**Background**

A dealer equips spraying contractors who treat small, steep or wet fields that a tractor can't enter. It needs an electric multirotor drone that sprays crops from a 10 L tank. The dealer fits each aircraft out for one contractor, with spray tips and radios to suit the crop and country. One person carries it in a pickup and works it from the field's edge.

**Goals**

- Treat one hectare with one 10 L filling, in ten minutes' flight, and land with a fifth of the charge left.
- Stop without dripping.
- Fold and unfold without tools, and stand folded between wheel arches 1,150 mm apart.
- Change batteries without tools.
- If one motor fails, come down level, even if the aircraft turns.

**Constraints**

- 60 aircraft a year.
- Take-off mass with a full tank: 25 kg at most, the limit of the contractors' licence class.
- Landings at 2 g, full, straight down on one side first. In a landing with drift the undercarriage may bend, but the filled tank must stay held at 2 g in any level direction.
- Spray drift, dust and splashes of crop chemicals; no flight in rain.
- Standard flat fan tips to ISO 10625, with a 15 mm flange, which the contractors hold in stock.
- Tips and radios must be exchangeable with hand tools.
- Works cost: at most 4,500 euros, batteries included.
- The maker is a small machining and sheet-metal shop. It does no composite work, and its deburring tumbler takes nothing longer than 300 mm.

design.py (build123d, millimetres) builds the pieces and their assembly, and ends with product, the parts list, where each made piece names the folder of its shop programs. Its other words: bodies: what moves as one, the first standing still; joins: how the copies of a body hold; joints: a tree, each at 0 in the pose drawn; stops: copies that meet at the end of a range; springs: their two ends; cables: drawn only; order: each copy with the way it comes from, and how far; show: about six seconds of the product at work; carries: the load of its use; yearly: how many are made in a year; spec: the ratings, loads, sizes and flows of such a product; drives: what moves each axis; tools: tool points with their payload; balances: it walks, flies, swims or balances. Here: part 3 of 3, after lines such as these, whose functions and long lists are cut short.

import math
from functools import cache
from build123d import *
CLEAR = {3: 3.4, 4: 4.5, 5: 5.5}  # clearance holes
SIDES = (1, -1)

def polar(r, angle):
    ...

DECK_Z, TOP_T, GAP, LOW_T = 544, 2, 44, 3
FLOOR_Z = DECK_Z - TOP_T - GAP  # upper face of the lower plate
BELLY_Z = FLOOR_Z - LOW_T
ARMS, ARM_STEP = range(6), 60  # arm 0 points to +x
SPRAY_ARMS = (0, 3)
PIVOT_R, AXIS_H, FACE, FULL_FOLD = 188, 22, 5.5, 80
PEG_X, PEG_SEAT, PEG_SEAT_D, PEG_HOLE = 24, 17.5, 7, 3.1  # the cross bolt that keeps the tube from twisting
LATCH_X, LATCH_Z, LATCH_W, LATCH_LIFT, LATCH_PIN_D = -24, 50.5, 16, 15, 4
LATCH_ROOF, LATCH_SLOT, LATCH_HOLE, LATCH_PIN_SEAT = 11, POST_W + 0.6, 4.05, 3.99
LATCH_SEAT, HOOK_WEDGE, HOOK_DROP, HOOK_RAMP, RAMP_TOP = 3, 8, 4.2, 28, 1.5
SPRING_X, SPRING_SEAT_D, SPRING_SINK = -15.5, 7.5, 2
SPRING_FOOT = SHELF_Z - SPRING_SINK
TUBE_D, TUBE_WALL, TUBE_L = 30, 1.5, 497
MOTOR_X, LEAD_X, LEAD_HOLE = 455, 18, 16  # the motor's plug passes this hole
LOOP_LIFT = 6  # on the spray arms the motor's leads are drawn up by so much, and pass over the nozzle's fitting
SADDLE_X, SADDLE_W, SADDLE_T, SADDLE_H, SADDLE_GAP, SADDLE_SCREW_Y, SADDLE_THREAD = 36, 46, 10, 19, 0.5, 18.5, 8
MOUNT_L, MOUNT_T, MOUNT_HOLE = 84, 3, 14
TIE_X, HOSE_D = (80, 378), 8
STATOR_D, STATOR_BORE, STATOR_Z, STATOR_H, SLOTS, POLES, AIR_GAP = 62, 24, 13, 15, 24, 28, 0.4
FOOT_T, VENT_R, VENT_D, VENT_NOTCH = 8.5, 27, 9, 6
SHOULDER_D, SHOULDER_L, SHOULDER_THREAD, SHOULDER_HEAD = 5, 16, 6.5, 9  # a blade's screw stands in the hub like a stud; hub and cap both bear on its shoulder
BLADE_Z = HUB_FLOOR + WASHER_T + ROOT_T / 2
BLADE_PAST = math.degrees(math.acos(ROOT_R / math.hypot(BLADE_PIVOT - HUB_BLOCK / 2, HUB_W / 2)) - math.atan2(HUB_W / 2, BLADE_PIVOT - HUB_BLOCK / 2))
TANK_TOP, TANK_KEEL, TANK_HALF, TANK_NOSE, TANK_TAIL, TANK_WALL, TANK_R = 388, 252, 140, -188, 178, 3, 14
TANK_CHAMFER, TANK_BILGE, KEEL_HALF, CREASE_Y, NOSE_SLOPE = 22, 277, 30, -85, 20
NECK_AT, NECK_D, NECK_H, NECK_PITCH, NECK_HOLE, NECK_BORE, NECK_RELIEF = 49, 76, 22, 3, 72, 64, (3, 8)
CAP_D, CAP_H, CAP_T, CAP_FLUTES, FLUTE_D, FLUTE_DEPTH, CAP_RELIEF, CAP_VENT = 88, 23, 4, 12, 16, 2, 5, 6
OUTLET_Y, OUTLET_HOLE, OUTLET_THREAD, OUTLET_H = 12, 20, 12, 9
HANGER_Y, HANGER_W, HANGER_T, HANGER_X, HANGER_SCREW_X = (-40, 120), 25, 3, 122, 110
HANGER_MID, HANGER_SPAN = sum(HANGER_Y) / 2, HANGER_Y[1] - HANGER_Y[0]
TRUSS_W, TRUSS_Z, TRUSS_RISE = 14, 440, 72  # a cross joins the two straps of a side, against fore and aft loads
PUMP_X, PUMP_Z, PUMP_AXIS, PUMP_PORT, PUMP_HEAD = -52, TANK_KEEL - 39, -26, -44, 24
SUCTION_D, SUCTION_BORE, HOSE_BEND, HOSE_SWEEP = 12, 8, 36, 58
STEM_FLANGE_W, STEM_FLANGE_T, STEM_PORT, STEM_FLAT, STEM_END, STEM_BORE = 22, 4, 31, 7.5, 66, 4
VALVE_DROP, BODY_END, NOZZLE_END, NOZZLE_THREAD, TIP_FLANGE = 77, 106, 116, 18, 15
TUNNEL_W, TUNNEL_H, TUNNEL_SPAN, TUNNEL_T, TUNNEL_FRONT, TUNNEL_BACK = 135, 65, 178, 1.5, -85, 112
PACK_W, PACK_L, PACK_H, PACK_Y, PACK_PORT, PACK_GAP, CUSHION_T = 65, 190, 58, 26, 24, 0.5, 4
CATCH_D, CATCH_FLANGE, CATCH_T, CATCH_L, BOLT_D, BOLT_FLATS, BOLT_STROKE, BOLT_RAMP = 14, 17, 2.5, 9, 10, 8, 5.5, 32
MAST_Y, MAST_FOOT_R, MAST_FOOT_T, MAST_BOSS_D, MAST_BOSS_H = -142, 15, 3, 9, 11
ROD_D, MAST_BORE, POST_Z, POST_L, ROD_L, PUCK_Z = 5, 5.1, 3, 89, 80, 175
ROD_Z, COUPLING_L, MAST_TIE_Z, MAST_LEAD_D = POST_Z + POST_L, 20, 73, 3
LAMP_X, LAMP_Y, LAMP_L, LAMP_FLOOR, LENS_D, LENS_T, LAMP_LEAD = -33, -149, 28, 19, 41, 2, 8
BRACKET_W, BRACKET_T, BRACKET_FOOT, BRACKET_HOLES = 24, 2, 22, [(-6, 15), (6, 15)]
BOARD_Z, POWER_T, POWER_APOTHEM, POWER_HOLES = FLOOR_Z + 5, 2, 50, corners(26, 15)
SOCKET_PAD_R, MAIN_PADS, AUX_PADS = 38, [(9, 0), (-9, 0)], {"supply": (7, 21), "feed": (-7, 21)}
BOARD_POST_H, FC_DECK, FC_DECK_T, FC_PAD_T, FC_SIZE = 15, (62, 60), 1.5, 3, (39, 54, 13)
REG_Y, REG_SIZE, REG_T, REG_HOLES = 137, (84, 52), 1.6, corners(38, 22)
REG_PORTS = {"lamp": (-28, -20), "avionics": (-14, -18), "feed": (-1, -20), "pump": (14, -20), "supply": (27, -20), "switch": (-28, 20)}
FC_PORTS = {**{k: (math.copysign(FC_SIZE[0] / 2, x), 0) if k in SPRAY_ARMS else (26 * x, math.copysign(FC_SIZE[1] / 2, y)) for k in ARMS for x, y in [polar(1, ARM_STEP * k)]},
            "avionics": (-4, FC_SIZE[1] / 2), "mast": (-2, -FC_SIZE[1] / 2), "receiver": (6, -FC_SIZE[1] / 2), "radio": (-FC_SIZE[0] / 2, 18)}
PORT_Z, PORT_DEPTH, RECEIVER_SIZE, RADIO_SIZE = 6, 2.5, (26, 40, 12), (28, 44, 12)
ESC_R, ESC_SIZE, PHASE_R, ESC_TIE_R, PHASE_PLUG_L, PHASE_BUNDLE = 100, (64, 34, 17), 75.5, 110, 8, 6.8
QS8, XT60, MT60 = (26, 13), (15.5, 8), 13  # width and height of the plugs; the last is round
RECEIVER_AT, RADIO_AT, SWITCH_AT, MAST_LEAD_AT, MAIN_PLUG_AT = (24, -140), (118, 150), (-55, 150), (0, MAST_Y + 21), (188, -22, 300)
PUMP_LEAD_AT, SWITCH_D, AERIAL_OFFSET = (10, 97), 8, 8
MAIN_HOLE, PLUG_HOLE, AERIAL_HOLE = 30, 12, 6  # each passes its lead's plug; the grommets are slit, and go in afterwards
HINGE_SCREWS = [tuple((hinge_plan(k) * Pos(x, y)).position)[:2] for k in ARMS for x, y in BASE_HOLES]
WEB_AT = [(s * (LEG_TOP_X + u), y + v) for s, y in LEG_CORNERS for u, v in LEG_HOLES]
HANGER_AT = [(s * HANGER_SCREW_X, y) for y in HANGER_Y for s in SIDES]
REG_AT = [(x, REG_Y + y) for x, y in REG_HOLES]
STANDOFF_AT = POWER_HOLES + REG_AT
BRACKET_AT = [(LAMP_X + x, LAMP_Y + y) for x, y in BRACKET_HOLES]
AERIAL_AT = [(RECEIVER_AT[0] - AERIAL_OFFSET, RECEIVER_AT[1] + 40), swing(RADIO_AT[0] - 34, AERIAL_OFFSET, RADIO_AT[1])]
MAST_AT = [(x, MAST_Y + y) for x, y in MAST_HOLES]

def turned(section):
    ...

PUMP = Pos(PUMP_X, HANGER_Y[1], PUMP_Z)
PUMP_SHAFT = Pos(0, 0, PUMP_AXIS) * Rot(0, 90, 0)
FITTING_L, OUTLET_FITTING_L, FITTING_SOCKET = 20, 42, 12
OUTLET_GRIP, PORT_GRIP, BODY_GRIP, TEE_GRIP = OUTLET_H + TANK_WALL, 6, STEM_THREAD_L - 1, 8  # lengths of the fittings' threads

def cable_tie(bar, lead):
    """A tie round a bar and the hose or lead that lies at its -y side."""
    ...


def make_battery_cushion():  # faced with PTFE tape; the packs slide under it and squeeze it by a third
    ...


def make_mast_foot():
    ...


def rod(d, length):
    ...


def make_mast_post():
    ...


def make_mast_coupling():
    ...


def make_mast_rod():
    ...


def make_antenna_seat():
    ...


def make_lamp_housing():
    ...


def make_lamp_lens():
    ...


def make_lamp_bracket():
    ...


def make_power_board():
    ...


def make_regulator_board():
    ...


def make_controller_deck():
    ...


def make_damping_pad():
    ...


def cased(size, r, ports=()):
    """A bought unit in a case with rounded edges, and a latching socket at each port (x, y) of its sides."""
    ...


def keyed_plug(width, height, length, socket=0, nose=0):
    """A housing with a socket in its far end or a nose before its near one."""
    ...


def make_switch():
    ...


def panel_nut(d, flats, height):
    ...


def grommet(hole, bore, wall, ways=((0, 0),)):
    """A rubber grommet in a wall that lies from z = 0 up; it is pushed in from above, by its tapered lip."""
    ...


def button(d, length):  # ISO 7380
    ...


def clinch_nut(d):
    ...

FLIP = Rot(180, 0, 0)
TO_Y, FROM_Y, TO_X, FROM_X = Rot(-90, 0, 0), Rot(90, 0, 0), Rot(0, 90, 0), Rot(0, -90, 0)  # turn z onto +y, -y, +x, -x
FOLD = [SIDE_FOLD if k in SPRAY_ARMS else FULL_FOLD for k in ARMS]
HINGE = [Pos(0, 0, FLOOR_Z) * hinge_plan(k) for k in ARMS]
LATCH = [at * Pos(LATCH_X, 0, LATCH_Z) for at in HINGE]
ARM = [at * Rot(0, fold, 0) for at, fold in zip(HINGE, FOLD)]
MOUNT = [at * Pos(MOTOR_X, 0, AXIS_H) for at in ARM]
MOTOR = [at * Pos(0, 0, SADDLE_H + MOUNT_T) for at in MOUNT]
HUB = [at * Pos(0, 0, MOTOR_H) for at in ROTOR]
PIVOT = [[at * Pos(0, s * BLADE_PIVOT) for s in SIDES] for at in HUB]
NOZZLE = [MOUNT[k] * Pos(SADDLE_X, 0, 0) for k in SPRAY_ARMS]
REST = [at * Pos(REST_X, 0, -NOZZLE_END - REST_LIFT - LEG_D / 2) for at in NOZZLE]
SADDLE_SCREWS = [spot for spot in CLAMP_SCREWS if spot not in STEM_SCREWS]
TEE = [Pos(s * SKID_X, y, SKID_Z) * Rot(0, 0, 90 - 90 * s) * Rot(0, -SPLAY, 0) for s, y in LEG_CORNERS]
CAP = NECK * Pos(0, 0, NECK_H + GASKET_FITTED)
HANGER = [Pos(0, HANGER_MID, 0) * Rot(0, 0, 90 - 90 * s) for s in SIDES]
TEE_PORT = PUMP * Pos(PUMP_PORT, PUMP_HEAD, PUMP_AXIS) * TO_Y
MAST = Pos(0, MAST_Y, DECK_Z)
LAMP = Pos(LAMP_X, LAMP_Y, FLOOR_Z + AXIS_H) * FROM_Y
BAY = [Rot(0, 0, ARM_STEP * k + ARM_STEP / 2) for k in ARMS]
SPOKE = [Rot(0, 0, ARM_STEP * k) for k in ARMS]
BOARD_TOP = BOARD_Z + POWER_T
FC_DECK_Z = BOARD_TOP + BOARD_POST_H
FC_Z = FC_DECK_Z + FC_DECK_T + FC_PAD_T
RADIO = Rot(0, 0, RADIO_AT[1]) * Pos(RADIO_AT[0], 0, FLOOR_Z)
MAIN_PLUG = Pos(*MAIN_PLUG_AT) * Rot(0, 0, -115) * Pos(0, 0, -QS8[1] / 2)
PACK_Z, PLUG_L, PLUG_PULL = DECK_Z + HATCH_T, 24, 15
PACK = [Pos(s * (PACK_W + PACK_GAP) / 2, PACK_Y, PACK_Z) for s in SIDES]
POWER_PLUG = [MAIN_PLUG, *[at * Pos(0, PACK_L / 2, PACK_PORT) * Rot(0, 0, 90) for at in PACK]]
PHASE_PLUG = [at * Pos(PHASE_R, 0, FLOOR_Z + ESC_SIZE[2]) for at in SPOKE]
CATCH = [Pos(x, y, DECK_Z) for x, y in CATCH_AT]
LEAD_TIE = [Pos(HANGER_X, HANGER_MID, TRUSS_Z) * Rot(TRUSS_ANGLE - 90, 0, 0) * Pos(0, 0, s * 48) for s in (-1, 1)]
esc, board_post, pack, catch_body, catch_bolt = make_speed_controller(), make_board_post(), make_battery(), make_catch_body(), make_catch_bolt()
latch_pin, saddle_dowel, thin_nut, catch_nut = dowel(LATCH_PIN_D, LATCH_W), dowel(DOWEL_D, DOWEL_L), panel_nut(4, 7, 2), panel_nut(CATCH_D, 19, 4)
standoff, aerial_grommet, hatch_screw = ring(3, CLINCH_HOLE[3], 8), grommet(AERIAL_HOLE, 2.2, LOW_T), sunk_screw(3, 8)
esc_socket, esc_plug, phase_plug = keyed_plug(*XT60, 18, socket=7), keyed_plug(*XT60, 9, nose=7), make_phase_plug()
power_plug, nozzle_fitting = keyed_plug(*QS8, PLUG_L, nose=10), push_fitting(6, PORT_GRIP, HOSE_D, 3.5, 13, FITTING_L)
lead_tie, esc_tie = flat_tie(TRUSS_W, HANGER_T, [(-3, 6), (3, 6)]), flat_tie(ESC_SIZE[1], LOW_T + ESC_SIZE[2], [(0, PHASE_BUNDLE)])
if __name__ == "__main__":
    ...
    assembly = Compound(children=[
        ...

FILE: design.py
        *[at * catch_body for at in CATCH],  # Catch body
        *[at * catch_bolt for at in CATCH],  # Catch bolt
        *[at * Pos(0, 0, -TOP_T) * FLIP * catch_nut for at in CATCH],  # Catch nut
        *[at * pack for at in PACK],  # Battery
        Pos(0, PACK_Y, DECK_Z + TUNNEL_H - TUNNEL_T - CUSHION_T) * make_battery_cushion(),  # Battery cushion-1
        *[at * lead_tie for at in LEAD_TIE],  # Lead tie
        MAIN_PLUG * Pos(-PLUG_L, 0, 0) * keyed_plug(*QS8, PLUG_L, socket=10),  # Main socket-1
        *[at * power_plug for at in POWER_PLUG],  # Power plug
        MAST * make_mast_foot(),  # Mast foot-1
        *[Pos(x, y, DECK_Z - TOP_T) * FLIP * clinch_nut(3) for x, y in MAST_AT],  # Mast nut
        *[Pos(x, y, DECK_Z + MAST_FOOT_T) * button(3, 8) for x, y in MAST_AT],  # Mast screw
        MAST * Pos(0, 0, POST_Z) * make_mast_post(),  # Mast post-1
        MAST * Pos(0, 0, MAST_TIE_Z) * Rot(0, 0, 90) * cable_tie(ROD_D, MAST_LEAD_D),  # Mast tie-1
        MAST * Pos(0, 0, ROD_Z - COUPLING_L / 2) * make_mast_coupling(),  # Mast coupling-1
        MAST * Pos(0, 0, ROD_Z) * make_mast_rod(),  # Mast rod-1
        MAST * Pos(0, 0, PUCK_Z) * make_antenna_seat(),  # Antenna seat-1
        MAST * Pos(0, 0, PUCK_Z) * turned([(0, 0), (25, 0, 2), (25, 13, 7), (0, 15)]),  # Satellite antenna-1
        Pos(*MAST_LEAD_AT, DECK_Z - TOP_T) * grommet(PLUG_HOLE, 3.6, TOP_T),  # Mast grommet-1
        Pos(LAMP_X, LAMP_Y, FLOOR_Z) * make_lamp_bracket(),  # Lamp bracket-1
        *[Pos(x, y, BELLY_Z) * FLIP * clinch_nut(3) for x, y in BRACKET_AT],  # Bracket nut
        *[Pos(x, y, FLOOR_Z + BRACKET_T) * button(3, 8) for x, y in BRACKET_AT],  # Bracket screw
        LAMP * make_lamp_housing(),  # Lamp housing-1
        LAMP * Pos(0, 0, -BRACKET_T) * FLIP * button(4, 8),  # Lamp screw-1
        LAMP * Pos(0, LAMP_LEAD, -BRACKET_T) * turned([(1.6, -1), (3.2, -1), (3.2, 0), (CLEAR[4] / 2, 0), (CLEAR[4] / 2, BRACKET_T), (1.6, BRACKET_T)]),  # Lamp bush-1
        LAMP * Pos(0, 0, LAMP_FLOOR) * rod(22, 2),  # Lamp LED-1
        LAMP * Pos(0, 0, LAMP_L - 3) * make_lamp_lens(),  # Lamp lens-1
        *[Pos(x, y, BELLY_Z) * standoff for x, y in STANDOFF_AT],  # Standoff
        Pos(0, 0, BELLY_Z) * grommet(MAIN_HOLE, 6.6, LOW_T, MAIN_PADS),  # Main grommet-1
        Pos(*PUMP_LEAD_AT, BELLY_Z) * grommet(PLUG_HOLE, 5, LOW_T),  # Lead grommet-1
        *[Pos(x, y, BELLY_Z) * aerial_grommet for x, y in AERIAL_AT],  # Aerial grommet
        Pos(0, 0, BOARD_Z) * make_power_board(),  # Power board-1
        *[at * Pos(SOCKET_PAD_R - 3, 0, BOARD_TOP) * esc_socket for at in BAY],  # Controller socket
        *[at * Pos(SOCKET_PAD_R + 15, 0, BOARD_TOP) * esc_plug for at in BAY],  # Controller plug
        *[at * Pos(ESC_R, 0, FLOOR_Z) * esc for at in SPOKE],  # Speed controller
        *[at * phase_plug for at in PHASE_PLUG],  # Phase plug
        *[at * Pos(ESC_TIE_R, 0, BELLY_Z) * FROM_X * esc_tie for at in SPOKE],  # Controller tie
        *[Pos(x, y, BOARD_TOP) * board_post for x, y in POWER_HOLES],  # Board post
        Pos(0, 0, FC_DECK_Z) * make_controller_deck(),  # Controller deck-1
        *[Pos(x, y, FC_DECK_Z + FC_DECK_T) * button(3, 6) for x, y in POWER_HOLES],  # Deck screw
        Pos(0, 0, FC_Z - FC_PAD_T) * make_damping_pad(),  # Damping pad-1
        Pos(0, 0, FC_Z) * cased(FC_SIZE, 3, FC_PORTS.values()),  # Flight controller-1
        Pos(0, REG_Y, BOARD_Z) * make_regulator_board(),  # Regulator board-1
        *[Pos(x, y, BOARD_Z + REG_T) * button(3, 6) for x, y in REG_AT],  # Board screw
        Pos(*RECEIVER_AT, FLOOR_Z) * cased(RECEIVER_SIZE, 2, [(0, RECEIVER_SIZE[1] / 2)]),  # Receiver-1
        RADIO * cased(RADIO_SIZE, 2, [(-RADIO_SIZE[0] / 2, 0)]),  # Telemetry radio-1
        Pos(*SWITCH_AT, BELLY_Z) * FLIP * make_switch(),  # Arming switch-1
        Pos(*SWITCH_AT, FLOOR_Z) * panel_nut(SWITCH_D, 11, 2),  # Switch nut-1
    ])


# ================================================================ The product
def spot(at, x=0, y=0, z=0):
    return [round(v, 3) for v in (at * Pos(x, y, z)).position]


def way(at, x=0, y=0, z=0):
    return [round(v, 6) for v in ((at * Pos(x, y, z)).position - at.position).normalized()]


def copies(name, k, each=1):
    """The copies that belong to unit k, where each unit has so many."""
    return [f"{name}-{k * each + n + 1}" for n in range(each)]


def one(name, k):
    return f"{name}-{k + 1}"


def every(name, count):
    return copies(name, 0, count)


def put(names, at=Pos(), towards=(0, 0, 1), travel=30):
    return {"put": [names] if isinstance(names, str) else names, "from": way(at, *towards), "travel": travel}


def led(names, at, *moves):
    """A step of several straight moves, from its place outward."""
    return {"put": [names] if isinstance(names, str) else names, "path": [[round(v, 3) for v in (at * Pos(*move)).position - at.position] for move in moves]}


def blade_name(k, n):
    return one("Blade CCW" if k % 2 else "Blade CW", k // 2 * 2 + n)


def clamp_screws(k, name, spots):
    return [one(name, n) for n, at in enumerate(spots) if at[0] == k]


def made(name, material, finish, **more):
    return name, {"folder": name.lower().replace(" ", "_"), "material": material, "finish": finish, **more}


def bought(name, what, finish, **more):
    return name, {"bought": what, "finish": finish, **more}


def thread(male, d, pitch, start, end):
    """A thread along z, or between two points."""
    return {"male": male, "d": d, "pitch": pitch, "from": list(start) if isinstance(start, tuple) else [0, 0, start], "to": list(end) if isinstance(end, tuple) else [0, 0, end]}


AL, SHEET, STEEL, POM = "aluminium 6061-T6", "aluminium 5052-H32", "stainless steel 303", "acetal (POM)"
PIN_STEEL, HARD_WIRE, HARD_AL = "stainless steel 420", "stainless spring steel 301", "aluminium 7075-T6"
BLACK, BRIGHT, DARK, PLASTIC, AMBER = "#1c1c1e anodised", "aluminium", "blackened steel", "#1b1b1c plastic", "#d98a2b plastic"
WORLD, X, Y, Z, BACK_X, BACK_Y, BACK_Z = Pos(), (1, 0, 0), (0, 1, 0), (0, 0, 1), (-1, 0, 0), (0, -1, 0), (0, 0, -1)
PUMP_NAME = "diaphragm pump 5 L/min with 3.5 bar relief valve, brushless motor 48 V 60 W and controller, IP67"
CATCH_NAME = "bevelled spring bolt 10 with 5.5 stroke and its own spring of 8 N, body M14 x 1, stainless"
MOTOR_NAME = "frameless outrunner motor kit 6215 24N28P 170 rpm/V 48 V 1500 W, N42SH magnets"

PIECES = dict([
    made("Lower plate", AL, BRIGHT), made("Top plate", AL, "#2e2e30 anodised"), made("Leg web", AL, BLACK),
    made("Hinge base", AL, BLACK), made("Arm socket", AL, BLACK), made("Latch", AL, BLACK), made("Fold pin", PIN_STEEL, "stainless steel"),
    made("Latch spring", "stainless steel 304", "stainless steel"), bought("Arm tube", "carbon fibre tube 30 x 27, 497 long, drilled to drawing", PLASTIC, grams=106),
    made("Upper saddle", AL, BLACK), made("Lower saddle", AL, BLACK), made("Motor plate", AL, BLACK),
    made("Motor base", AL, BLACK), made("Motor bell", AL, BLACK), made("Motor shaft", STEEL, "stainless steel"), made("Race spacer", AL, BRIGHT), made("Shaft sleeve", AL, BRIGHT),
    made("Hub", AL, BRIGHT), made("Hub cap", AL, BRIGHT), made("Blade CW", "PA6-GF30", "#222224 plastic"), made("Blade CCW", "PA6-GF30", "#222224 plastic"),
    made("Blade bush", "phosphor bronze", "bronze"),
    made("Leg socket", AL, BRIGHT), made("Leg", AL, BLACK), made("Skid tee", AL, BLACK), made("Skid", AL, BLACK), made("Skid sleeve", "foam", "#1d4a94 plastic"),
    made("Tank", "HDPE", "#cdb184 plastic"), made("Tank neck", "HDPE", "#cdb184 plastic", threads=[thread(True, NECK_D, NECK_PITCH, NECK_RELIEF[1], NECK_H)]),
    made("Tank cap", "HDPE", "#33302e plastic", threads=[thread(False, NECK_D, NECK_PITCH, CAP_T - CAP_H, -CAP_RELIEF)]),
    made("Cap gasket", "rubber EPDM", "black rubber"), made("Tank outlet", "HDPE", PLASTIC),
    made("Tank hanger", SHEET, BLACK), made("Tank brace", SHEET, BLACK), made("Pump bracket", SHEET, BRIGHT), made("Nozzle stem", POM, PLASTIC), made("Nozzle cap", POM, "#e2731f plastic"), made("Nozzle rest", "TPU", "black rubber"),
    made("Battery tunnel", SHEET, "#aab2ae paint"), made("Hatch", POM, PLASTIC), made("Battery cushion", "foam", "#303030 plastic"), made("Battery stop", POM, PLASTIC),
    made("Mast foot", AL, BRIGHT), made("Mast post", HARD_WIRE, DARK), made("Mast coupling", AL, BLACK), made("Mast rod", HARD_AL, BLACK), made("Antenna seat", AL, BRIGHT),
    made("Lamp bracket", SHEET, BLACK), made("Lamp housing", AL, BRIGHT), made("Lamp lens", "acrylic", "clear"),
    made("Power board", "FR4", "green"), made("Regulator board", "FR4", "green"), made("Controller deck", SHEET, BRIGHT), made("Damping pad", "foam", "#303030 plastic"),
    # These screws are A2 stainless, those in view blackened. Every screw that has no lock nut is set with thread locker.
    *[bought(name, size, "#232325 stainless steel") for name, size in (
        ("Top screw", "ISO7380 M4x8"), ("Socket screw", "ISO4762 M4x12"), ("Saddle screw", "ISO4762 M3x40"), ("Stem screw", "ISO4762 M3x50"),
        ("Cross bolt", "ISO4762 M3x40"), ("Cross nut", "ISO10511 M3"), ("Gear bolt", "ISO7380 M4x32"), ("Gear nut", "ISO10511 M4"), ("Stem nut", "ISO10511 M3"), ("Motor screw", "ISO7380 M4x10"),
        ("Pin nut", "ISO10511 M4"), ("Brace screw", "ISO7380 M4x12"), ("Brace nut", "ISO10511 M4"))],
    *[bought(name, size, "stainless steel") for name, size in (
        ("Lower screw", "ISO7380 M4x10"), ("Latch pin", "ISO2338 4x16"), ("Saddle dowel", "ISO2338 3x6"), ("Shaft washer", "ISO7089 M5"),
        ("Shaft screw", "ISO7380 M5x8"), ("Hub screw", "ISO7380 M3x25"), ("Blade nut", "ISO10511 M4"), ("Leg socket screw", "ISO7380 M4x16"),
        ("Hanger screw", "ISO7380 M5x16"), ("Hanger nut", "ISO7040 M5"), ("Strap screw", "ISO7380 M4x30"), ("Strap back nut", "ISO4035 M4"), ("Strap nut", "ISO10511 M4"), ("Pump nut", "CLINCH M4"),
        ("Pump screw", "ISO7380 M4x10"), ("Tunnel nut", "CLINCH M4"), ("Tunnel screw", "ISO7380 M4x8"), ("Mast nut", "CLINCH M3"), ("Mast screw", "ISO7380 M3x8"),
        ("Bracket nut", "CLINCH M3"), ("Bracket screw", "ISO7380 M3x8"), ("Lamp screw", "ISO7380 M4x8"), ("Standoff", "STANDOFF M3x8"), ("Deck screw", "ISO7380 M3x6"),
        ("Board screw", "ISO7380 M3x6"), ("Stop nut", "CLINCH M3"), ("Stop screw", "ISO7380 M3x12"), ("Hatch screw", "ISO10642 M3x8"),
        ("Bearing outer ring", "BEARING 698"), ("Bearing inner ring", "BEARING 698"))],
    bought("Blade washer", "NYLON M5", "white plastic"),
    bought("Fold bush", "flanged bronze bush 5 x 7 x 5, flange 10 x 1, dry", "bronze", material="phosphor bronze", grams=1.2),
    bought("Disc spring pack", "three nested disc springs 10 x 4.2 x 0.6, free height 2.1, 1,500 N at 1.9", "stainless steel", material=HARD_WIRE, grams=0.9),
    bought("Catch body", CATCH_NAME, "stainless steel", material=STEEL, grams=9, threads=[thread(True, CATCH_D, 1, 0, -CATCH_L)]),
    bought("Catch bolt", CATCH_NAME, "stainless steel", material=STEEL, grams=4),
    bought("Catch nut", "panel nut M14 x 1", "stainless steel", material=STEEL, grams=5, threads=[thread(False, CATCH_D, 1, 0, 4)]),
    bought("Strap liner", "self-adhesive EPDM strip 25 x 2", "black rubber", material="rubber EPDM", grams=13),
    bought("Arming switch", "sealed push switch 24 V 1 A, M8 x 0.75", PLASTIC, material="PA6", grams=3, threads=[thread(True, SWITCH_D, 0.75, 0, -9)]),
    bought("Switch nut", "panel nut M8 x 0.75", "brass", material="brass C360", grams=1, threads=[thread(False, SWITCH_D, 0.75, 0, 2)]),
    bought("Wave washer", "wave spring washer 5.3 x 10 x 0.2, free height 1.2, 80 N at 0.5", "stainless steel", material=HARD_WIRE, grams=0.1),
    bought("Blade screw", "low-head shoulder screw 5 x 16, M4, hardened stainless", "stainless steel", material=PIN_STEEL, grams=4.4,
           threads=[thread(True, 4, 0.7, -SHOULDER_L, -SHOULDER_L - SHOULDER_THREAD)]),
    bought("Stator", MOTOR_NAME, "copper", grams=191), bought("Magnet ring", MOTOR_NAME, DARK, grams=74),
    bought("Tube plug", "ribbed end plug for tube 30 x 1.5", PLASTIC, material="LDPE", grams=3),
    bought("Lamp bush", "rubber cable bush for a 4.5 mm hole", "black rubber", material="rubber EPDM", grams=0.1),
    *[bought(name, what, "black rubber", material="rubber EPDM", grams=grams) for name, what, grams in (
        ("Tube bush", "slit rubber cable bush for a 16 mm hole", 1), ("Main grommet", "slit rubber grommet for a 30 mm hole and two leads of 6", 4),
        ("Lead grommet", "slit rubber grommet 12 x 5 x 3", 0.8), ("Mast grommet", "slit rubber grommet 12 x 3.6 x 2", 0.7), ("Aerial grommet", "rubber grommet 6 x 2.2 x 3", 0.2))],
    bought("Vent valve", "snap-in duckbill and umbrella valve for a 6 mm hole, opens at 5 mbar inward and 30 mbar outward", "black rubber", material="rubber EPDM", grams=0.2),
    bought("Outlet fitting", "long push-in fitting 12 mm, M12 x 1.5, with sealing ring and 50-mesh finger strainer", PLASTIC, material=POM, grams=24,
           threads=[thread(True, OUTLET_THREAD, 1.5, 0, -OUTLET_GRIP)]),
    bought("Nozzle fitting", "push-in fitting 8 mm, M6, with sealing ring", "#8d8d88 plastic", material=POM, grams=4, threads=[thread(True, 6, 1, 0, -PORT_GRIP)]),
    bought("Hose tee", "push-in branch tee 8 mm, M10 x 1, with sealing ring", PLASTIC, material=POM, grams=12, threads=[thread(True, 10, 1, 0, -TEE_GRIP)]),
    bought("Suction hose", "polyurethane hose 12 x 8", "#b5a58a plastic", material="TPU", grams=19, tube=SUCTION_D),

    bought("Pump", PUMP_NAME, PLASTIC, grams=308, threads=[thread(False, 10, 1, (PUMP_PORT, PUMP_HEAD, PUMP_AXIS), (PUMP_PORT, PUMP_HEAD - 9, PUMP_AXIS))]),
    bought("Pump rotor", PUMP_NAME, "stainless steel", grams=80),
    bought("Nozzle body", "nozzle body with sealing ring, 80-mesh strainer and diaphragm anti-drip valve, 0.7 bar", PLASTIC, material="PP", grams=22,
           threads=[thread(True, 10, 1, -STEM_END, BODY_GRIP - STEM_END), thread(True, NOZZLE_THREAD, 1.5, -92, -BODY_END)]),
    bought("Tip gasket", "nozzle gasket EPDM 15 x 5 x 2", "black rubber", material="rubber EPDM", grams=0.3),
    bought("Spray tip", "flat fan tip 110-02, 0.6 L/min at 1.7 bar", "#e3bb1e plastic", material=POM, grams=1.3),
    *[bought(name, "cable tie 4.8 x 160", "white plastic", material="PA6", grams=1, flexible=True) for name in ("Hose tie", "Mast tie")],
    *[bought(name, "cable tie 4.8 x 160", PLASTIC, material="PA6", grams=1, flexible=True) for name in ("Lead tie", "Controller tie")],
    bought("Battery", "lithium polymer pack 6S 22.2 V 12 Ah 20 C with 250 A fuse, protection board, thermistor, QS8 socket and pull loop", "#4a4a48 plastic", grams=1560),
    bought("Main socket", "QS8-S anti-spark socket 110 A, 300 A peak", AMBER, material="PA6", grams=18),
    bought("Power plug", "QS8 plug 110 A, 300 A peak", AMBER, material="PA6", grams=16), bought("Phase plug", "MT60 round three-pole plug 60 A", AMBER, material="PA6", grams=5),
    bought("Controller socket", "XT60PW board socket 60 A", AMBER, material="PA6", grams=4), bought("Controller plug", "XT60 plug 60 A", AMBER, material="PA6", grams=4),
    bought("Speed controller", "potted sensorless speed controller 12S 50 V 80 A with MT60 socket", PLASTIC, grams=75),
    bought("Flight controller", "cased flight controller 5 V 2 W with inertial sensors and barometer", "#3a3d42 paint", grams=55),
    bought("Receiver", "radio control receiver 2.4 GHz 5 V 0.4 W", PLASTIC, grams=14), bought("Telemetry radio", "telemetry radio 915 MHz 5 V 0.5 W", "#39404f plastic", grams=24),
    bought("Satellite antenna", "GNSS receiver with compass 5 V 0.3 W", "white plastic", grams=32),
    bought("Lamp LED", "COB LED module 12 V 3 W with driver", "#e3d65a plastic", grams=3),
    bought("Board post", "hexagon spacer M3 x 15 male-female", "brass", material="brass C360", grams=3,
           threads=[thread(True, 3, 0.5, 0, -6), thread(False, 3, 0.5, BOARD_POST_H, BOARD_POST_H - 7)]),
])

BODIES, JOINTS, STOPS, SPRINGS, JOINS = {"frame": ["Lower plate-1"]}, [], [], [], []
for k in ARMS:
    arm, rotor, fold, catch = f"arm {k + 1}", f"rotor {k + 1}", f"fold {k + 1}", f"latch {k + 1}"
    base, socket, tube, hook = (one(name, k) for name in ("Hinge base", "Arm socket", "Arm tube", "Latch"))
    BODIES[arm] = [name for piece, each in (("Arm socket", 1), ("Socket screw", 2), ("Cross bolt", 1), ("Cross nut", 1), ("Arm tube", 1), ("Tube plug", 1), ("Tube bush", 1), ("Upper saddle", 2),
                                            ("Lower saddle", 2), ("Motor plate", 1), ("Motor base", 1), ("Motor screw", 4), ("Stator", 1), ("Bearing outer ring", 2),
                                            ("Race spacer", 1), ("Fold bush", 2), ("Saddle dowel", 1)) for name in copies(piece, k, each)] + clamp_screws(k, "Saddle screw", SADDLE_SCREWS)
    BODIES[rotor] = [name for piece, each in (("Motor bell", 1), ("Magnet ring", 1), ("Motor shaft", 1), ("Bearing inner ring", 2), ("Shaft sleeve", 1), ("Shaft washer", 1), ("Shaft screw", 1),
                                              ("Hub", 1), ("Hub cap", 1), ("Hub screw", 2), ("Blade screw", 2), ("Blade nut", 2), ("Blade washer", 2), ("Wave washer", 2))
                     for name in copies(piece, k, each)]
    BODIES[catch] = [hook]
    rest = [socket, base]
    if k in SPRAY_ARMS:
        n = SPRAY_ARMS.index(k)
        BODIES[arm] += [one(piece, n) for piece in ("Nozzle stem", "Nozzle fitting", "Nozzle body", "Tip gasket", "Spray tip", "Nozzle cap")]
        BODIES[arm] += [name for piece in ("Stem screw", "Stem nut", "Hose tie") for name in copies(piece, n, 2)]
        JOINS += [[tie_name, tube, "tie"] for tie_name in copies("Hose tie", n, 2)]
        rest = [one("Nozzle cap", n), one("Nozzle rest", n)]
    # Thrust presses the socket's flange on the base; the latch holds only the arm's weight. A thumb lifts the latch to fold the arm.
    JOINTS += [{"name": catch, "type": "hinge", "on": "frame", "moves": catch, "at": spot(LATCH[k]), "axis": way(LATCH[k], *BACK_Y), "range": [0, LATCH_LIFT]},
               {"name": fold, "type": "hinge", "on": "frame", "moves": arm, "at": spot(HINGE[k]), "axis": way(HINGE[k], *BACK_Y), "range": [0, FOLD[k]],
                "after": {catch: LATCH_LIFT}, "holds_by": [hook, socket]},
               {"name": rotor, "type": "hinge", "on": arm, "moves": rotor, "at": spot(MOTOR[k]), "axis": way(MOTOR[k], *Z), "after": {fold: FOLD[k]}}]
    STOPS += [{"joint": fold, "at": 0, "between": rest}, {"joint": fold, "at": FOLD[k], "between": [socket, base]},
              *[{"joint": catch, "at": end, "between": [hook, base]} for end in (0, LATCH_LIFT)]]
    SPRINGS += [{"copy": one("Latch spring", k), "from": ["frame", spot(HINGE[k], LATCH_X + SPRING_X, 0, SPRING_FOOT)],
                 "to": [catch, spot(LATCH[k], SPRING_X, 0, LATCH_ROOF + SPRING_SINK)]}]
    for n, s in enumerate(SIDES):
        blade = f"blade {k + 1}{'ab'[n]}"
        BODIES[blade] = [blade_name(k, n), one("Blade bush", 2 * k + n)]
        JOINS += [[*BODIES[blade][::-1], "press"]]
        JOINTS += [{"name": blade, "type": "hinge", "on": rotor, "moves": blade, "at": spot(PIVOT[k][n], z=BLADE_Z), "axis": way(HUB[k], 0, 0, -s),
                    "range": [0, 180 + 2 * BLADE_PAST], "after": {fold: FOLD[k]}, "holds_by": [one("Wave washer", 2 * k + n), one("Blade bush", 2 * k + n)]}]
        STOPS += [{"joint": blade, "at": end, "between": [blade_name(k, n), one("Hub", k)]} for end in (0, 180 + 2 * BLADE_PAST)]
    JOINS += [[one("Latch pin", k), base, "press"], *[[name, socket, "press"] for name in copies("Fold bush", k, 2)], [one("Saddle dowel", k), one("Upper saddle", 2 * k + 1), "press"],
              [socket, tube, "clamp"], [one("Tube plug", k), tube, "press"],
              [one("Tube bush", k), tube, "glue"], *[[name, tube, "clamp"] for name in copies("Upper saddle", k, 2) + copies("Lower saddle", k, 2)],
              [one("Stator", k), one("Motor base", k), "glue"], [one("Magnet ring", k), one("Motor bell", k), "glue"], [one("Motor shaft", k), one("Motor bell", k), "press"],
              *[[name, one("Motor base", k), "press"] for name in copies("Bearing outer ring", k, 2)],
              [one("Speed controller", k), "Lower plate-1", "glue"],  # thermal tape, which peels off; the plate is its heat sink
              [one("Controller tie", k), one("Speed controller", k), "tie"],
              [one("Controller socket", k), "Power board-1", "solder"],
              # All plugs are held by their sprung contacts, and pull out by hand
              [one("Controller plug", k), one("Controller socket", k), "press"], [one("Phase plug", k), one("Speed controller", k), "press"]]
for n, at in enumerate(PACK):
    pack, plug, catch = f"pack {n + 1}", f"plug {n + 1}", f"catch {n + 1}"
    bolt = [one("Catch bolt", n), one("Catch body", n)]
    BODIES[pack], BODIES[plug], BODIES[catch] = [one("Battery", n)], [one("Power plug", n + 1)], bolt[:1]
    JOINTS += [{"name": catch, "type": "slide", "on": "frame", "moves": catch, "at": spot(CATCH[n]), "axis": list(BACK_Z), "range": [0, BOLT_STROKE], "holds_by": bolt},
               {"name": pack, "type": "slide", "on": "frame", "moves": pack, "at": spot(at), "axis": list(Y), "range": [0, PACK_L], "after": {plug: PLUG_PULL, catch: BOLT_STROKE}, "comes_out": True,
                "holds_by": [bolt[0], one("Battery", n)]},
               {"name": plug, "type": "slide", "on": pack, "moves": plug, "at": spot(POWER_PLUG[n + 1]), "axis": list(Y), "range": [0, PLUG_PULL], "comes_out": True,
                "holds_by": [one("Power plug", n + 1), one("Battery", n)]}]  # its sprung contacts grip; a hand pulls it out
    STOPS += [*[{"joint": catch, "at": end, "between": bolt} for end in (0, BOLT_STROKE)], {"joint": pack, "at": 0, "between": [one("Battery", n), "Battery stop-1"]}]
BODIES["pump"], BODIES["cap"] = ["Pump rotor-1"], ["Tank cap-1", "Cap gasket-1", "Vent valve-1"]
JOINTS += [{"name": "pump", "type": "hinge", "on": "frame", "moves": "pump", "at": spot(PUMP * PUMP_SHAFT), "axis": list(X)},
           {"name": "cap", "type": "screw", "on": "frame", "moves": "cap", "at": spot(CAP), "axis": way(CAP, *Z), "pitch": NECK_PITCH, "range": [0, 6 * 360], "comes_out": True}]
GROMMETS = ["Main grommet-1", "Lead grommet-1", *every("Aerial grommet", len(AERIAL_AT))]
JOINS += [*[[name, "Lower plate-1", "press"] for name in every("Standoff", len(STANDOFF_AT)) + every("Bracket nut", 2)],
          *[[name, "Top plate-1", "press"] for name in every("Tunnel nut", 4) + every("Mast nut", 4) + every("Stop nut", 4)],
          *[[name, "Pump bracket-1", "press"] for name in every("Pump nut", 4)],
          *[[name, "Lower plate-1", "snap"] for name in GROMMETS], ["Mast grommet-1", "Top plate-1", "snap"],
          *[[name, one("Skid", n), "press"] for n in range(2) for name in copies("Skid sleeve", n, 2)],  # the foam is stretched over the tube
          *[[one("Nozzle rest", n), one("Skid", n), "glue"] for n in range(2)],
          ["Tank outlet-1", "Tank-1", "weld"], ["Tank neck-1", "Tank-1", "weld"],  # spin-welded
          ["Vent valve-1", "Tank cap-1", "snap"], ["Cap gasket-1", "Tank cap-1", "press"],
          ["Suction hose-1", "Outlet fitting-1", "press"], ["Suction hose-1", "Pump-1", "press"],  # the collets of the push-in fittings grip it
          ["Power plug-1", "Main socket-1", "press"],  # this pair hangs on its four leads, which are tied to the hanger
          *[[name, one("Tank hanger", n), "glue"] for n in range(2) for name in copies("Strap liner", n, 2)],
          ["Lead tie-1", "Tank hanger-1", "tie"], ["Lead tie-2", "Tank hanger-1", "tie"], ["Mast tie-1", "Mast post-1", "tie"],  # all ties are ratchet cable ties
          ["Mast post-1", "Mast foot-1", "glue"], ["Mast post-1", "Mast coupling-1", "glue"], ["Mast rod-1", "Mast coupling-1", "glue"], ["Mast rod-1", "Antenna seat-1", "glue"],
          ["Battery cushion-1", "Battery tunnel-1", "glue"], ["Satellite antenna-1", "Antenna seat-1", "glue"],
          ["Lamp bush-1", "Lamp bracket-1", "glue"], ["Lamp LED-1", "Lamp housing-1", "glue"], ["Lamp lens-1", "Lamp housing-1", "glue"],
          # These four are stuck by double-sided tape, which peels off
          ["Damping pad-1", "Controller deck-1", "glue"], ["Flight controller-1", "Damping pad-1", "glue"], ["Receiver-1", "Lower plate-1", "glue"], ["Telemetry radio-1", "Lower plate-1", "glue"]]


def arm_steps(k):
    """The motor, then the arm, are built aside; the arm is hung on its base, and its leads are plugged and tied."""
    motor, mount, arm, hinge, n = MOTOR[k], MOUNT[k], ARM[k], HINGE[k], k // 3
    bearing = lambda b: [one(name, 2 * k + b) for name in ("Bearing outer ring", "Bearing inner ring")]
    steps = [{"group": f"bell {k + 1}", "steps": [{"put": [one("Motor bell", k)]}, put(one("Motor shaft", k), motor, Z, 45), put(one("Magnet ring", k), motor, BACK_Z, 45)]},
             {"group": f"motor {k + 1}", "steps": [
                 {"put": [one("Motor base", k)]}, put(bearing(1), motor, BACK_Z, 35), put([one("Race spacer", k), one("Shaft sleeve", k)], motor, BACK_Z),
                 put(bearing(0), motor, BACK_Z),
                 put(one("Stator", k), motor), put(f"@bell {k + 1}", motor, Z, 45), put(one("Shaft washer", k), motor, BACK_Z), put(one("Shaft screw", k), motor, BACK_Z),
                 put(one("Motor plate", k), motor, BACK_Z), put(copies("Motor screw", k, 4), motor, BACK_Z)]}]
    build = [{"put": [one("Arm tube", k)]}, put(one("Arm socket", k), arm, BACK_X, 60),
             put(one("Fold bush", 2 * k), arm, Y), put(one("Fold bush", 2 * k + 1), arm, BACK_Y), put(one("Tube plug", k), arm, X),
             put(copies("Lower saddle", k, 2), mount, BACK_Z), put(copies("Upper saddle", k, 2), mount), put(one("Saddle dowel", k), mount), put(f"@motor {k + 1}", mount),
             put(clamp_screws(k, "Saddle screw", SADDLE_SCREWS), mount, Z, 60),
             put(one("Tube bush", k), arm, BACK_Z), put(one("Cross bolt", k), arm, BACK_Y, 45), put(one("Cross nut", k), arm, Y),  # once the motor's plug has passed the tube
             put(copies("Socket screw", k, 2), arm, BACK_Y)]
    if k in SPRAY_ARMS:
        build += [put(copies("Stem screw", n, 2), mount, Z, 60), put(one("Nozzle stem", n), mount, BACK_Z), put(copies("Stem nut", n, 2), mount, BACK_Z, 60),
                  put(one("Nozzle fitting", n), mount, BACK_X), *[put(one(name, n), mount, BACK_Z) for name in ("Nozzle body", "Tip gasket", "Spray tip", "Nozzle cap")],
                  {"put": copies("Hose tie", n, 2), "in_place": "tied"}]
    return steps + [
        {"group": f"arm {k + 1}", "steps": build}, put(f"@arm {k + 1}", hinge, X, 120),
        put(one("Fold pin", k), hinge, BACK_Y, 40), put(one("Disc spring pack", k), hinge, Y, 15), put(one("Pin nut", k), hinge, Y, 15),
        put(one("Phase plug", k)), {"put": [one("Controller tie", k)], "in_place": "tied"}]


def hinge_steps(k):
    """The latch is pinned to its base at the press, before the base goes on the plate."""
    return [{"group": f"hinge {k + 1}", "steps": [{"put": [one("Hinge base", k)]}, put(one("Latch spring", k)), put(one("Latch", k)), put(one("Latch pin", k), HINGE[k], Y, 22)]},
            put(f"@hinge {k + 1}")]


def propeller_steps(k):
    """Each propeller is stacked on its two upright screws and balanced at the bench."""
    motor, blades = MOTOR[k], [f"blade {k + 1}{n}" for n in "ab"]
    return [*[{"group": name, "steps": [{"put": BODIES[name][:1]}, put(BODIES[name][1], motor)]} for name in blades],
            {"group": f"propeller {k + 1}", "steps": [
                {"put": [one("Hub", k)]}, put(copies("Blade screw", k, 2), motor, BACK_Z), put(copies("Blade washer", k, 2), motor), put("@" + blades[k % 2], motor),
                put("@" + blades[1 - k % 2], motor), put(copies("Wave washer", k, 2), motor), put(one("Hub cap", k), motor), put(copies("Blade nut", k, 2), motor)]},
            put(f"@propeller {k + 1}", motor), put(copies("Hub screw", k, 2), motor)]


def gear_steps(n):
    """One side's skid with its tees, legs and sleeves."""
    at, bolts = TEE[2 * n], lambda name, which: [one(name, 3 * (2 * n + leg) + which) for leg in range(2)]
    fasten = lambda which, out, back: [put(bolts("Gear bolt", which), at, out, 40), put(bolts("Gear nut", which), at, back, 15)]
    return [{"group": f"gear {n + 1}", "steps": [
        {"put": [one("Skid", n)]}, put(one("Nozzle rest", n), REST[n]), put(one("Skid tee", 2 * n), WORLD, Y, 240), put(one("Skid tee", 2 * n + 1), WORLD, BACK_Y, 240), *fasten(0, X, BACK_X),
        put(copies("Leg", n, 2), at, Z, 45), *fasten(1, Y, BACK_Y), put(one("Skid sleeve", 2 * n), WORLD, Y, 210), put(one("Skid sleeve", 2 * n + 1), WORLD, BACK_Y, 210)]},
        put(f"@gear {n + 1}", at, BACK_Z, 45), *fasten(2, Y, BACK_Y)]


below = lambda names, travel=30: put(names, WORLD, BACK_Z, travel)
ORDER = [
    {"put": ["Lower plate-1"]}, below(every("Standoff", len(STANDOFF_AT)) + every("Bracket nut", 2)), below("Arming switch-1"), put("Switch nut-1"),
    *[step for k in ARMS for step in hinge_steps(k)], below(every("Lower screw", len(HINGE_SCREWS))),
    put(every("Leg web", 4)), below(every("Leg socket", 4)), below(every("Leg socket screw", len(WEB_AT))), *gear_steps(0), *gear_steps(1),
    *[{"group": f"hanger {n + 1}", "steps": [{"put": [one("Tank hanger", n)]}, {"put": copies("Strap liner", n, 2), "in_place": "wound"}]} for n in range(2)],
    {"group": "cap", "steps": [{"put": ["Tank cap-1"]}, put("Cap gasket-1", CAP, BACK_Z), put("Vent valve-1", CAP)]},
    {"group": "pump bracket", "steps": [{"put": ["Pump bracket-1"]}, put(every("Pump nut", 4))]},
    {"group": "tank", "steps": [
        {"put": ["Tank-1"]}, below("Tank outlet-1"), below("Outlet fitting-1", 45), put("Tank neck-1", CAP), put("@cap", CAP),
        put("@hanger 2", WORLD, BACK_X, 145), below("@pump bracket"), put(every("Strap screw", 4), WORLD, BACK_X, 35), put(every("Strap back nut", 4), WORLD, X),
        put("@hanger 1", WORLD, X, 145), *[put(one("Tank brace", n), at, Y) for n, at in enumerate(HANGER)],
        *[step for n, at in enumerate(HANGER) for step in (led(copies("Brace screw", n, 4), at, (-45, 0, 0), (0, 0, 120)), put(copies("Brace nut", n, 4), at, X, 15))],
        put(every("Strap nut", 4), WORLD, X), below(["Pump-1", "Pump rotor-1"]), below(every("Pump screw", 4), 55)]},
    below("@tank", 150), put(every("Hanger screw", 4)),
    *[led(one("Hanger nut", n), WORLD, (0, 0, -12), (0, math.copysign(70, HANGER_MID - y), 0), (math.copysign(100, x), 0, 0)) for n, (x, y) in enumerate(HANGER_AT)],
    put("Hose tee-1", WORLD, Y), {"put": ["Suction hose-1"], "in_place": "threaded"}, put(GROMMETS),
    {"group": "power board", "steps": [{"put": ["Power board-1"]}, put(every("Controller socket", 6))]}, put("@power board"), put(every("Board post", 4)),
    put(every("Speed controller", 6)), *[put(one("Controller plug", k), BAY[k], X, 12) for k in ARMS],
    put("Controller deck-1"), put(every("Deck screw", 4)), put("Damping pad-1"), put("Flight controller-1"),
    put("Regulator board-1"), put(every("Board screw", 4)), put(["Receiver-1", "Telemetry radio-1"]),
    {"group": "lamp", "steps": [{"put": ["Lamp housing-1"]}, put("Lamp LED-1", LAMP), put("Lamp lens-1", LAMP), put("Lamp bracket-1", LAMP, BACK_Z),
                                put(["Lamp screw-1", "Lamp bush-1"], LAMP, BACK_Z)]},
    put("@lamp"), put(every("Bracket screw", 2), travel=40),
    *[step for k in ARMS for step in arm_steps(k)],
    {"group": "top plate", "steps": [{"put": ["Top plate-1"]}, below(every("Tunnel nut", 4) + every("Mast nut", 4) + every("Stop nut", 4)),
                                     put(every("Catch body", 2) + every("Catch bolt", 2)), below(every("Catch nut", 2))]},
    put("@top plate", travel=45), put(every("Top screw", len(HINGE_SCREWS + WEB_AT))), *[step for k in ARMS for step in propeller_steps(k)],
    put("Mast foot-1"), put(every("Mast screw", 4)), *[put(name + "-1") for name in ("Mast post", "Mast coupling", "Mast rod", "Antenna seat", "Satellite antenna", "Mast grommet")],
    put("Hatch-1"), put(every("Hatch screw", 2)), put("Battery stop-1"), put(every("Stop screw", 2)),
    {"group": "tunnel", "steps": [{"put": ["Battery tunnel-1"]}, below("Battery cushion-1", 70)]}, put("@tunnel", travel=75), put(every("Tunnel screw", 4), travel=70),
    *[{**put(one("Battery", n), WORLD, Y, PACK_L + 50), "aside": {one("Catch bolt", n): [0, 0, -BOLT_STROKE]}} for n in range(2)],
    put("Main socket-1", MAIN_PLUG, Y), *[put(one("Power plug", n), at, X, PLUG_PULL) for n, at in enumerate(POWER_PLUG)],
    {"put": [*every("Lead tie", 2), "Mast tie-1"], "in_place": "tied"}]

# Supply rails
#   44.4 V, 72 A in hover and 230 A for seconds: two fused 6S packs in series -> 8 AWG -> QS8-S socket -> plug (pulling it cuts every drive, and leaves no bare pin live) -> power board.
#   44.4 V, 12 A in hover and 38 A at peak, six times: power board -> XT60 -> 14 AWG -> 80 A speed controller -> MT60 -> three 14 AWG phases -> stator.
#   44.4 V, 2 A, the supply: power board -> 2.5 A fuse -> regulator board -> pump, whose speed a pulse-width line sets.
#   12 V, 0.3 A: that supply -> 1 A fuse -> converter -> lamp, switched by a transistor.
#   44.4 V, 0.2 A, the avionics' own feed: power board -> 1 A fuse -> its own lead and plug -> regulator board. No fault of pump or lamp opens it.
#   5 V, 0.65 A: that feed -> 1 A converter -> flight controller -> satellite antenna, receiver and telemetry radio, each on its own lead.
# These three fuses break 1,500 A; converters and capacitors bear 100 V, above the surge clamp's 87. Both boards are varnished, and the regulator's plugs are sealed.
# Its 44 V inlets are two-way, the pump's and the switch's plugs three-way with like pins, the lamp's four-way and the avionics' six-way: no lead does harm in a socket that it fits.
# Signals: one lead from the flight controller to each speed controller. The arming switch, the pack voltage, and the lamp's and pump's
# commands pass through the regulator board's avionics plug. The rotors have no brake or encoder; the radio's motor cut stops them in flight.
RED, SOOT, PALE = "#8c2024 plastic", "black rubber", "#c9c4a8 plastic"


def run(body, at, *stations):
    """Stations (point, direction) of a cable on one body."""
    return [(body, Vector(*spot(at, *point)), Vector(*way(at, *heading))) for point, heading in stations]


def leads(d, finishes, stations, spread=0.0, across=None):
    """One cable for each finish; several lie round the stations' line, so far from it."""
    out, before = [{"d": d, "finish": finish, "through": []} for finish in finishes], stations[0][2]
    side = Vector(*across) if across else Plane((0, 0, 0), z_dir=before).x_dir
    for body, point, heading in stations:
        side, before = side - (before + heading) * (side.dot(heading) / (1 + before.dot(heading))), heading
        for n, cable in enumerate(out):
            c, s = polar(spread, 360 * n / len(out))
            cable["through"].append([body, [round(v, 2) for v in point + side * c + heading.cross(side) * s], [round(v, 4) for v in heading]])
    return out


def on_frame(*stations, at=WORLD):
    return run("frame", at, *stations)


BAY_FLOOR = Pos(0, 0, FLOOR_Z)
FC_PORT, REG_TOP = FC_Z - FLOOR_Z + PORT_Z, BOARD_Z + REG_T - FLOOR_Z
pole = lambda plug, end, side, heading: on_frame(((end * PLUG_L, side * QS8[0] / 4, QS8[1] / 2), heading), at=POWER_PLUG[plug])
tied = lambda tie, side, up: on_frame(*[((HANGER_T + 3.05, side * 3.05, up * dz), (0, 0, up)) for dz in (-5, 5)], at=LEAD_TIE[tie])


def port(name, up=1):
    """Out of a sealed plug of the regulator board, or into it."""
    return [((REG_PORTS[name][0], REG_Y + REG_PORTS[name][1], REG_TOP + z), (0, 0, up)) for z in (0, 20)[::up]]


def fc_port(name, out=1):
    """The floor of a socket of the flight controller."""
    x, y = FC_PORTS[name]
    dx, dy = (math.copysign(1, x), 0) if abs(x) == FC_SIZE[0] / 2 else (0, math.copysign(1, y))
    return (x - dx * PORT_DEPTH, y - dy * PORT_DEPTH, FC_PORT), (out * dx, out * dy, 0)


CABLES = leads(6, [RED], pole(2, 1, -1, X) + on_frame(((0, PACK_Y + PACK_L / 2 + 50, PACK_Z + PACK_PORT + QS8[1] / 2), X)) + pole(1, 1, 1, BACK_X))
for plug, s, finish, (pad_x, pad_y) in zip((1, 2), SIDES, (RED, SOOT), MAIN_PADS):
    CABLES += leads(6, [finish], pole(plug, 1, -s, X) + on_frame(((20 + s * 24, 200, 528), BACK_Z), ((54 + s * 6, 150, 477 + s * 3.2), (1, -0.5, 0)),
                                                                ((112, 141, 477 + s * 3.2), X), ((139, 118, 478 + s * 3.2), (0, -1, -0.2)))
                    + tied(1, -s, -1) + on_frame(((152, 46 + s * 2, 446 + s * 3), (1, -0.4, -0.2)), ((206 - s * 6, 34 + s * 2, 410), (0.15, 0, -1)),
                                                 ((211 - s * 6, 29 + s * 2, 345), BACK_Z)) + pole(0, -1, -s, X))
    CABLES += leads(6, [finish], pole(0, 1, -s, X) + on_frame(((168 - s * 5, -70, 335), Z), ((146 - s * 2, -42 + s * 3, 392 - s * 2), (-0.5, 0.7, 0.6))) + tied(0, s, 1)
                    + on_frame(((134, 27 + s * 3, 447), (0, 0.4, 1)), ((116, 38 + s * 3.2, 470), BACK_X), ((pad_x + 30, pad_y + s * 4, 460), BACK_X),
                               ((pad_x, pad_y, BELLY_Z - 8), Z), ((pad_x, pad_y, BOARD_Z), Z)))
for k in ARMS:
    spoke, arm, s = BAY_FLOOR * SPOKE[k], f"arm {k + 1}", 1 if k in (0, 1, 4) else -1
    lift = LOOP_LIFT if k in SPRAY_ARMS else 0
    CABLES += leads(3.2, [RED, SOOT], on_frame(((SOCKET_PAD_R + 24, 0, BOARD_TOP + 4), X), at=BAY[k])
                    + on_frame(((77, 39, 11), X), ((93, 23, 8), BACK_Y), ((93, ESC_SIZE[1] / 2, 8), BACK_Y), at=spoke), 3.4, way(BAY[k], *Y))
    CABLES += leads(1.6, ["#d8d8d0 plastic"], on_frame(fc_port(k), at=BAY_FLOOR) + on_frame(((ESC_R - ESC_SIZE[0] / 2, 0, 11), X), at=spoke))
    # The phases, in one braided sleeve, are tied down on their controller, so that no pull reaches the plug. A bight behind the hinge takes up the 22 mm that raising
    # the arm gives back. They pass low through the ring and under the cross bolt, run down the tube, and loop out of it into a vent of the motor's foot.
    CABLES += leads(3, [SOOT] * 3, on_frame(((PHASE_R, 0, ESC_SIZE[2] + PHASE_PLUG_L), Z), ((PHASE_R + 11, 0, 36), X),
                                            *[((ESC_TIE_R + dx, 0, ESC_SIZE[2] + PHASE_BUNDLE / 2), X) for dx in (-2.5, 2.5)], ((144, 12, 19), X), at=spoke)
                    + on_frame(((-11, 0, 17), X), at=HINGE[k]) + run(arm, ARM[k], ((1, 0, 17), X), ((PEG_X, 0, AXIS_H - 7), X), ((70, 0, AXIS_H), X))
                    + run(arm, MOUNT[k], ((LEAD_X - 13, 0, 4), X), ((LEAD_X, 0, -9), BACK_Z), ((LEAD_X, 0, lift - 17), BACK_Z), ((LEAD_X, s * 14, lift - 31), (0, s, 0)),
                          ((LEAD_X - 4, s * 29, lift - 14), (-0.4, 0, 1)), ((0, s * VENT_R, SADDLE_H), Z), ((0, s * VENT_R, SADDLE_H + MOUNT_T + STATOR_Z - 3), Z)), 1.8)
for name, (x, y) in AUX_PADS.items():
    CABLES += leads(2, [RED, SOOT], on_frame(((x, y, BOARD_TOP - FLOOR_Z), Z), ((x, y + 10, 18.5), Y), ((x, 66, 19), Y), ((REG_PORTS[name][0], 106, 36), Y), *port(name, -1), at=BAY_FLOOR), 1.6, X)
CABLES += leads(3, [SOOT], on_frame(*port("avionics"), ((-14, 108, 37), BACK_Y), ((-8, 70, FC_PORT), BACK_Y), fc_port("avionics", -1), at=BAY_FLOOR))
CABLES += leads(1.2, [RED, SOOT], on_frame(*port("switch"), ((-42, 154, 36), (-1, -0.2, 0)), ((*SWITCH_AT, 19 - LOW_T), BACK_Z), at=BAY_FLOOR), 1, Y)
CABLES += leads(1.4, [RED, SOOT], on_frame(*port("lamp"), ((-27, 106, 37), BACK_Y), ((-24, 0, 39), BACK_Y), ((-25, -76, 36), BACK_Y), at=BAY_FLOOR)
                + on_frame(((0, LAMP_LEAD, -20), Z), ((0, LAMP_LEAD, LAMP_FLOOR), Z), at=LAMP), 0.75, X)
# The pump's lead runs down the tank's right side, and hangs in a drip loop under it.
CABLES += leads(2, [RED, SOOT, "#d8d8d0 plastic"], on_frame(*port("pump"), ((12, 107, 37), (-0.2, -1, 0)), ((*PUMP_LEAD_AT, 20), BACK_Z), ((*PUMP_LEAD_AT, -15), BACK_Z), at=BAY_FLOOR)
                + on_frame(((60, 95, 445), X), ((HANGER_X, 95, TRUSS_Z - 2), (1, 0, -0.2)), ((TANK_HALF + 9, 92, TANK_TOP - 30), BACK_Z), ((TANK_HALF + 9, 88, TANK_BILGE + 5), BACK_Z),
                           ((114, 25, 195), (-0.1, -0.3, -1)), ((95, 16, 152), BACK_X), ((76, 28, 185), (-0.2, 0.5, 1)), ((56, 100, 200), (-0.2, 1, 0)),
                           ((PUMP_X + 61, HANGER_Y[1] + 14, PUMP_Z + PUMP_AXIS), BACK_X)), 1.2, X)
CABLES += leads(MAST_LEAD_D, [SOOT], on_frame(((0, 19, PUCK_Z), BACK_Z), ((16, 6, 135), BACK_Z), ((7.6, 0, 90), (-0.1, 0, -1)),
                                              *[(((ROD_D + MAST_LEAD_D) / 2 + 0.05, 0, MAST_TIE_Z + dz), BACK_Z) for dz in (2.5, -2.5)], ((1, 8, 45), (0, 0.3, -1)),
                                              *[((0, MAST_LEAD_AT[1] - MAST_Y, z), BACK_Z) for z in (6, -4)], at=MAST)
                + on_frame(((0, MAST_LEAD_AT[1] + 14, FC_PORT - 3), Y), fc_port("mast", -1), at=BAY_FLOOR))
CABLES += leads(2, [SOOT], on_frame(((RECEIVER_AT[0], RECEIVER_AT[1] + RECEIVER_SIZE[1] / 2 - PORT_DEPTH, PORT_Z), Y), ((RECEIVER_AT[0], -112, PORT_Z), Y), ((10, -80, 27), (-0.1, 1, 0.2)),
                                    fc_port("receiver", -1), at=BAY_FLOOR))
CABLES += leads(2, [SOOT], on_frame(((PORT_DEPTH - RADIO_SIZE[0] / 2, 0, PORT_Z), BACK_X), ((-18, 0, PORT_Z), BACK_X), ((-45, 0, 27), (-1, 0, 0.3)), at=RADIO)
                + on_frame(fc_port("radio", -1), at=BAY_FLOOR))
# The aerials of receiver and radio hang through the lower plate, where the plates don't screen them
hanging = lambda n, length: on_frame(*[((*AERIAL_AT[n], z), BACK_Z) for z in (2, -length)], at=BAY_FLOOR)
CABLES += leads(1.4, [SOOT], on_frame(((AERIAL_AT[0][0], RECEIVER_AT[1] + RECEIVER_SIZE[1] / 2, 9), Y), at=BAY_FLOOR) + hanging(0, 50))
CABLES += leads(1.8, [SOOT], on_frame(((-RADIO_SIZE[0] / 2, AERIAL_OFFSET, 9), BACK_X), at=RADIO) + hanging(1, 90))
# Delivery hoses, polyurethane 8 x 5.6: from the tee up the tank's sides, over a bight, and along the side arms to the nozzles.
# They are fast only at the tee and on the arm: the sag under the tank gives the 70 mm that raising an arm takes.
for n, (k, s) in enumerate(zip(SPRAY_ARMS, SIDES)):
    under, tee_y, tee_z = AXIS_H - (TUBE_D + HOSE_D) / 2, spot(TEE_PORT, z=16)[1], PUMP_Z + PUMP_AXIS
    CABLES += leads(HOSE_D, [PALE], on_frame(((s * (22 - FITTING_SOCKET), 0, 16), (s, 0, 0)), ((s * 26, 0, 16), (s, 0, 0)), at=TEE_PORT)
                    + on_frame(*[((60, tee_y + 10, tee_z - 5), X)] * (s > 0), ((s * 158, 112, 190), (0, -1, 0.2)), ((s * 151, 28, 320), (0, -0.3, 1)), ((s * 154, 8, 385), (s * 0.2, -0.1, 1)))
                    + run(f"arm {k + 1}", ARM[k], ((TIE_X[0] - 6, 0, under), X), ((TIE_X[1] + 4, 0, under), X))
                    + run(f"arm {k + 1}", NOZZLE[n], ((-36, 0, -STEM_PORT), X), ((FITTING_SOCKET - FITTING_L - STEM_FLAT, 0, -STEM_PORT), X)))

PEAK_THRUST = 95  # N, of one rotor in a gust; standing it gives 89 at 5,500 rpm, and the 41 of a hover at 25 kg at 3,700
TANK_MIDDLE, SIDE_LOAD = [0, OUTLET_Y, (TANK_TOP + TANK_KEEL) / 2], 240  # N, the full tank at 2 g in a landing with drift

product = {
    "name": "Six-rotor crop sprayer, 10 L",
    "yearly": 60,
    "pieces": PIECES, "bodies": BODIES, "joins": JOINS, "joints": JOINTS, "stops": STOPS, "springs": SPRINGS, "cables": CABLES, "order": ORDER,
    # Direct drive: 0.056 N m/A gives 1.4 N m at 25 A and, as the teeth begin to saturate, 2.5 N m at the controller's limit of 50 A, which turns the propeller at 5,500 rpm.
    "drives": [*[{"joint": f"rotor {k + 1}", "by": [one("Stator", k), one("Magnet ring", k)], "rated": 1.4, "peak": 2.5, "speed": 33000} for k in ARMS],
               {"joint": "pump", "by": ["Pump-1", "Pump rotor-1"], "rated": 0.15, "peak": 0.3, "speed": 18000}],
    "tools": [{"on": "Tank-1", "at": [0, 0, (TANK_TOP + TANK_KEEL) / 2], "payload_kg": 10}],
    "balances": True,
    "carries": [{"on": ["Tank-1"], "newtons": 100}],
    "show": [{"move": {f"latch {k + 1}": LATCH_LIFT for k in ARMS}, "seconds": 0.3}, {"move": {f"fold {k + 1}": FOLD[k] for k in ARMS}, "seconds": 1.6},
             {"move": {f"latch {k + 1}": LATCH_SEAT for k in ARMS}, "seconds": 0.3},
             {"move": {f"blade {k + 1}{n}": 90 + BLADE_PAST for k in ARMS for n in "ab"}, "seconds": 1}, {"light": True, "seconds": 0.3},
             {"move": {**{f"rotor {k + 1}": 1440 if k % 2 else -1440 for k in ARMS}, "pump": 1080}, "seconds": 3, "steady": True}],
    "spec": {"grams": 15000,
             "volts": 44.4, "watts": 3200, "run_hours": 0.17,  # 3,200 W is with a full tank; as it empties a flight takes 2,400 on average, 400 of the 533 Wh
             "loads": [*[{"on": "Tank-1", "newtons": SIDE_LOAD, "way": list(side), "at": TANK_MIDDLE} for side in (X, Y)],
                       *[{"joint": f"fold {k + 1}", "newton_metres": round(PEAK_THRUST * MOTOR_X / 1000)} for k in ARMS[:2]],
                       {"in": "Tank-1", "bar": 0.05}],  # the cap's valve limits it
             "flows": [{"of": "water", "bar": 3.5, "in": spot(at, FITTING_SOCKET - FITTING_L - STEM_FLAT + 1, 0, -STEM_PORT), "out": spot(at, z=1.8 - NOZZLE_END), "bore": 1}
                       for at in NOZZLE]},
}
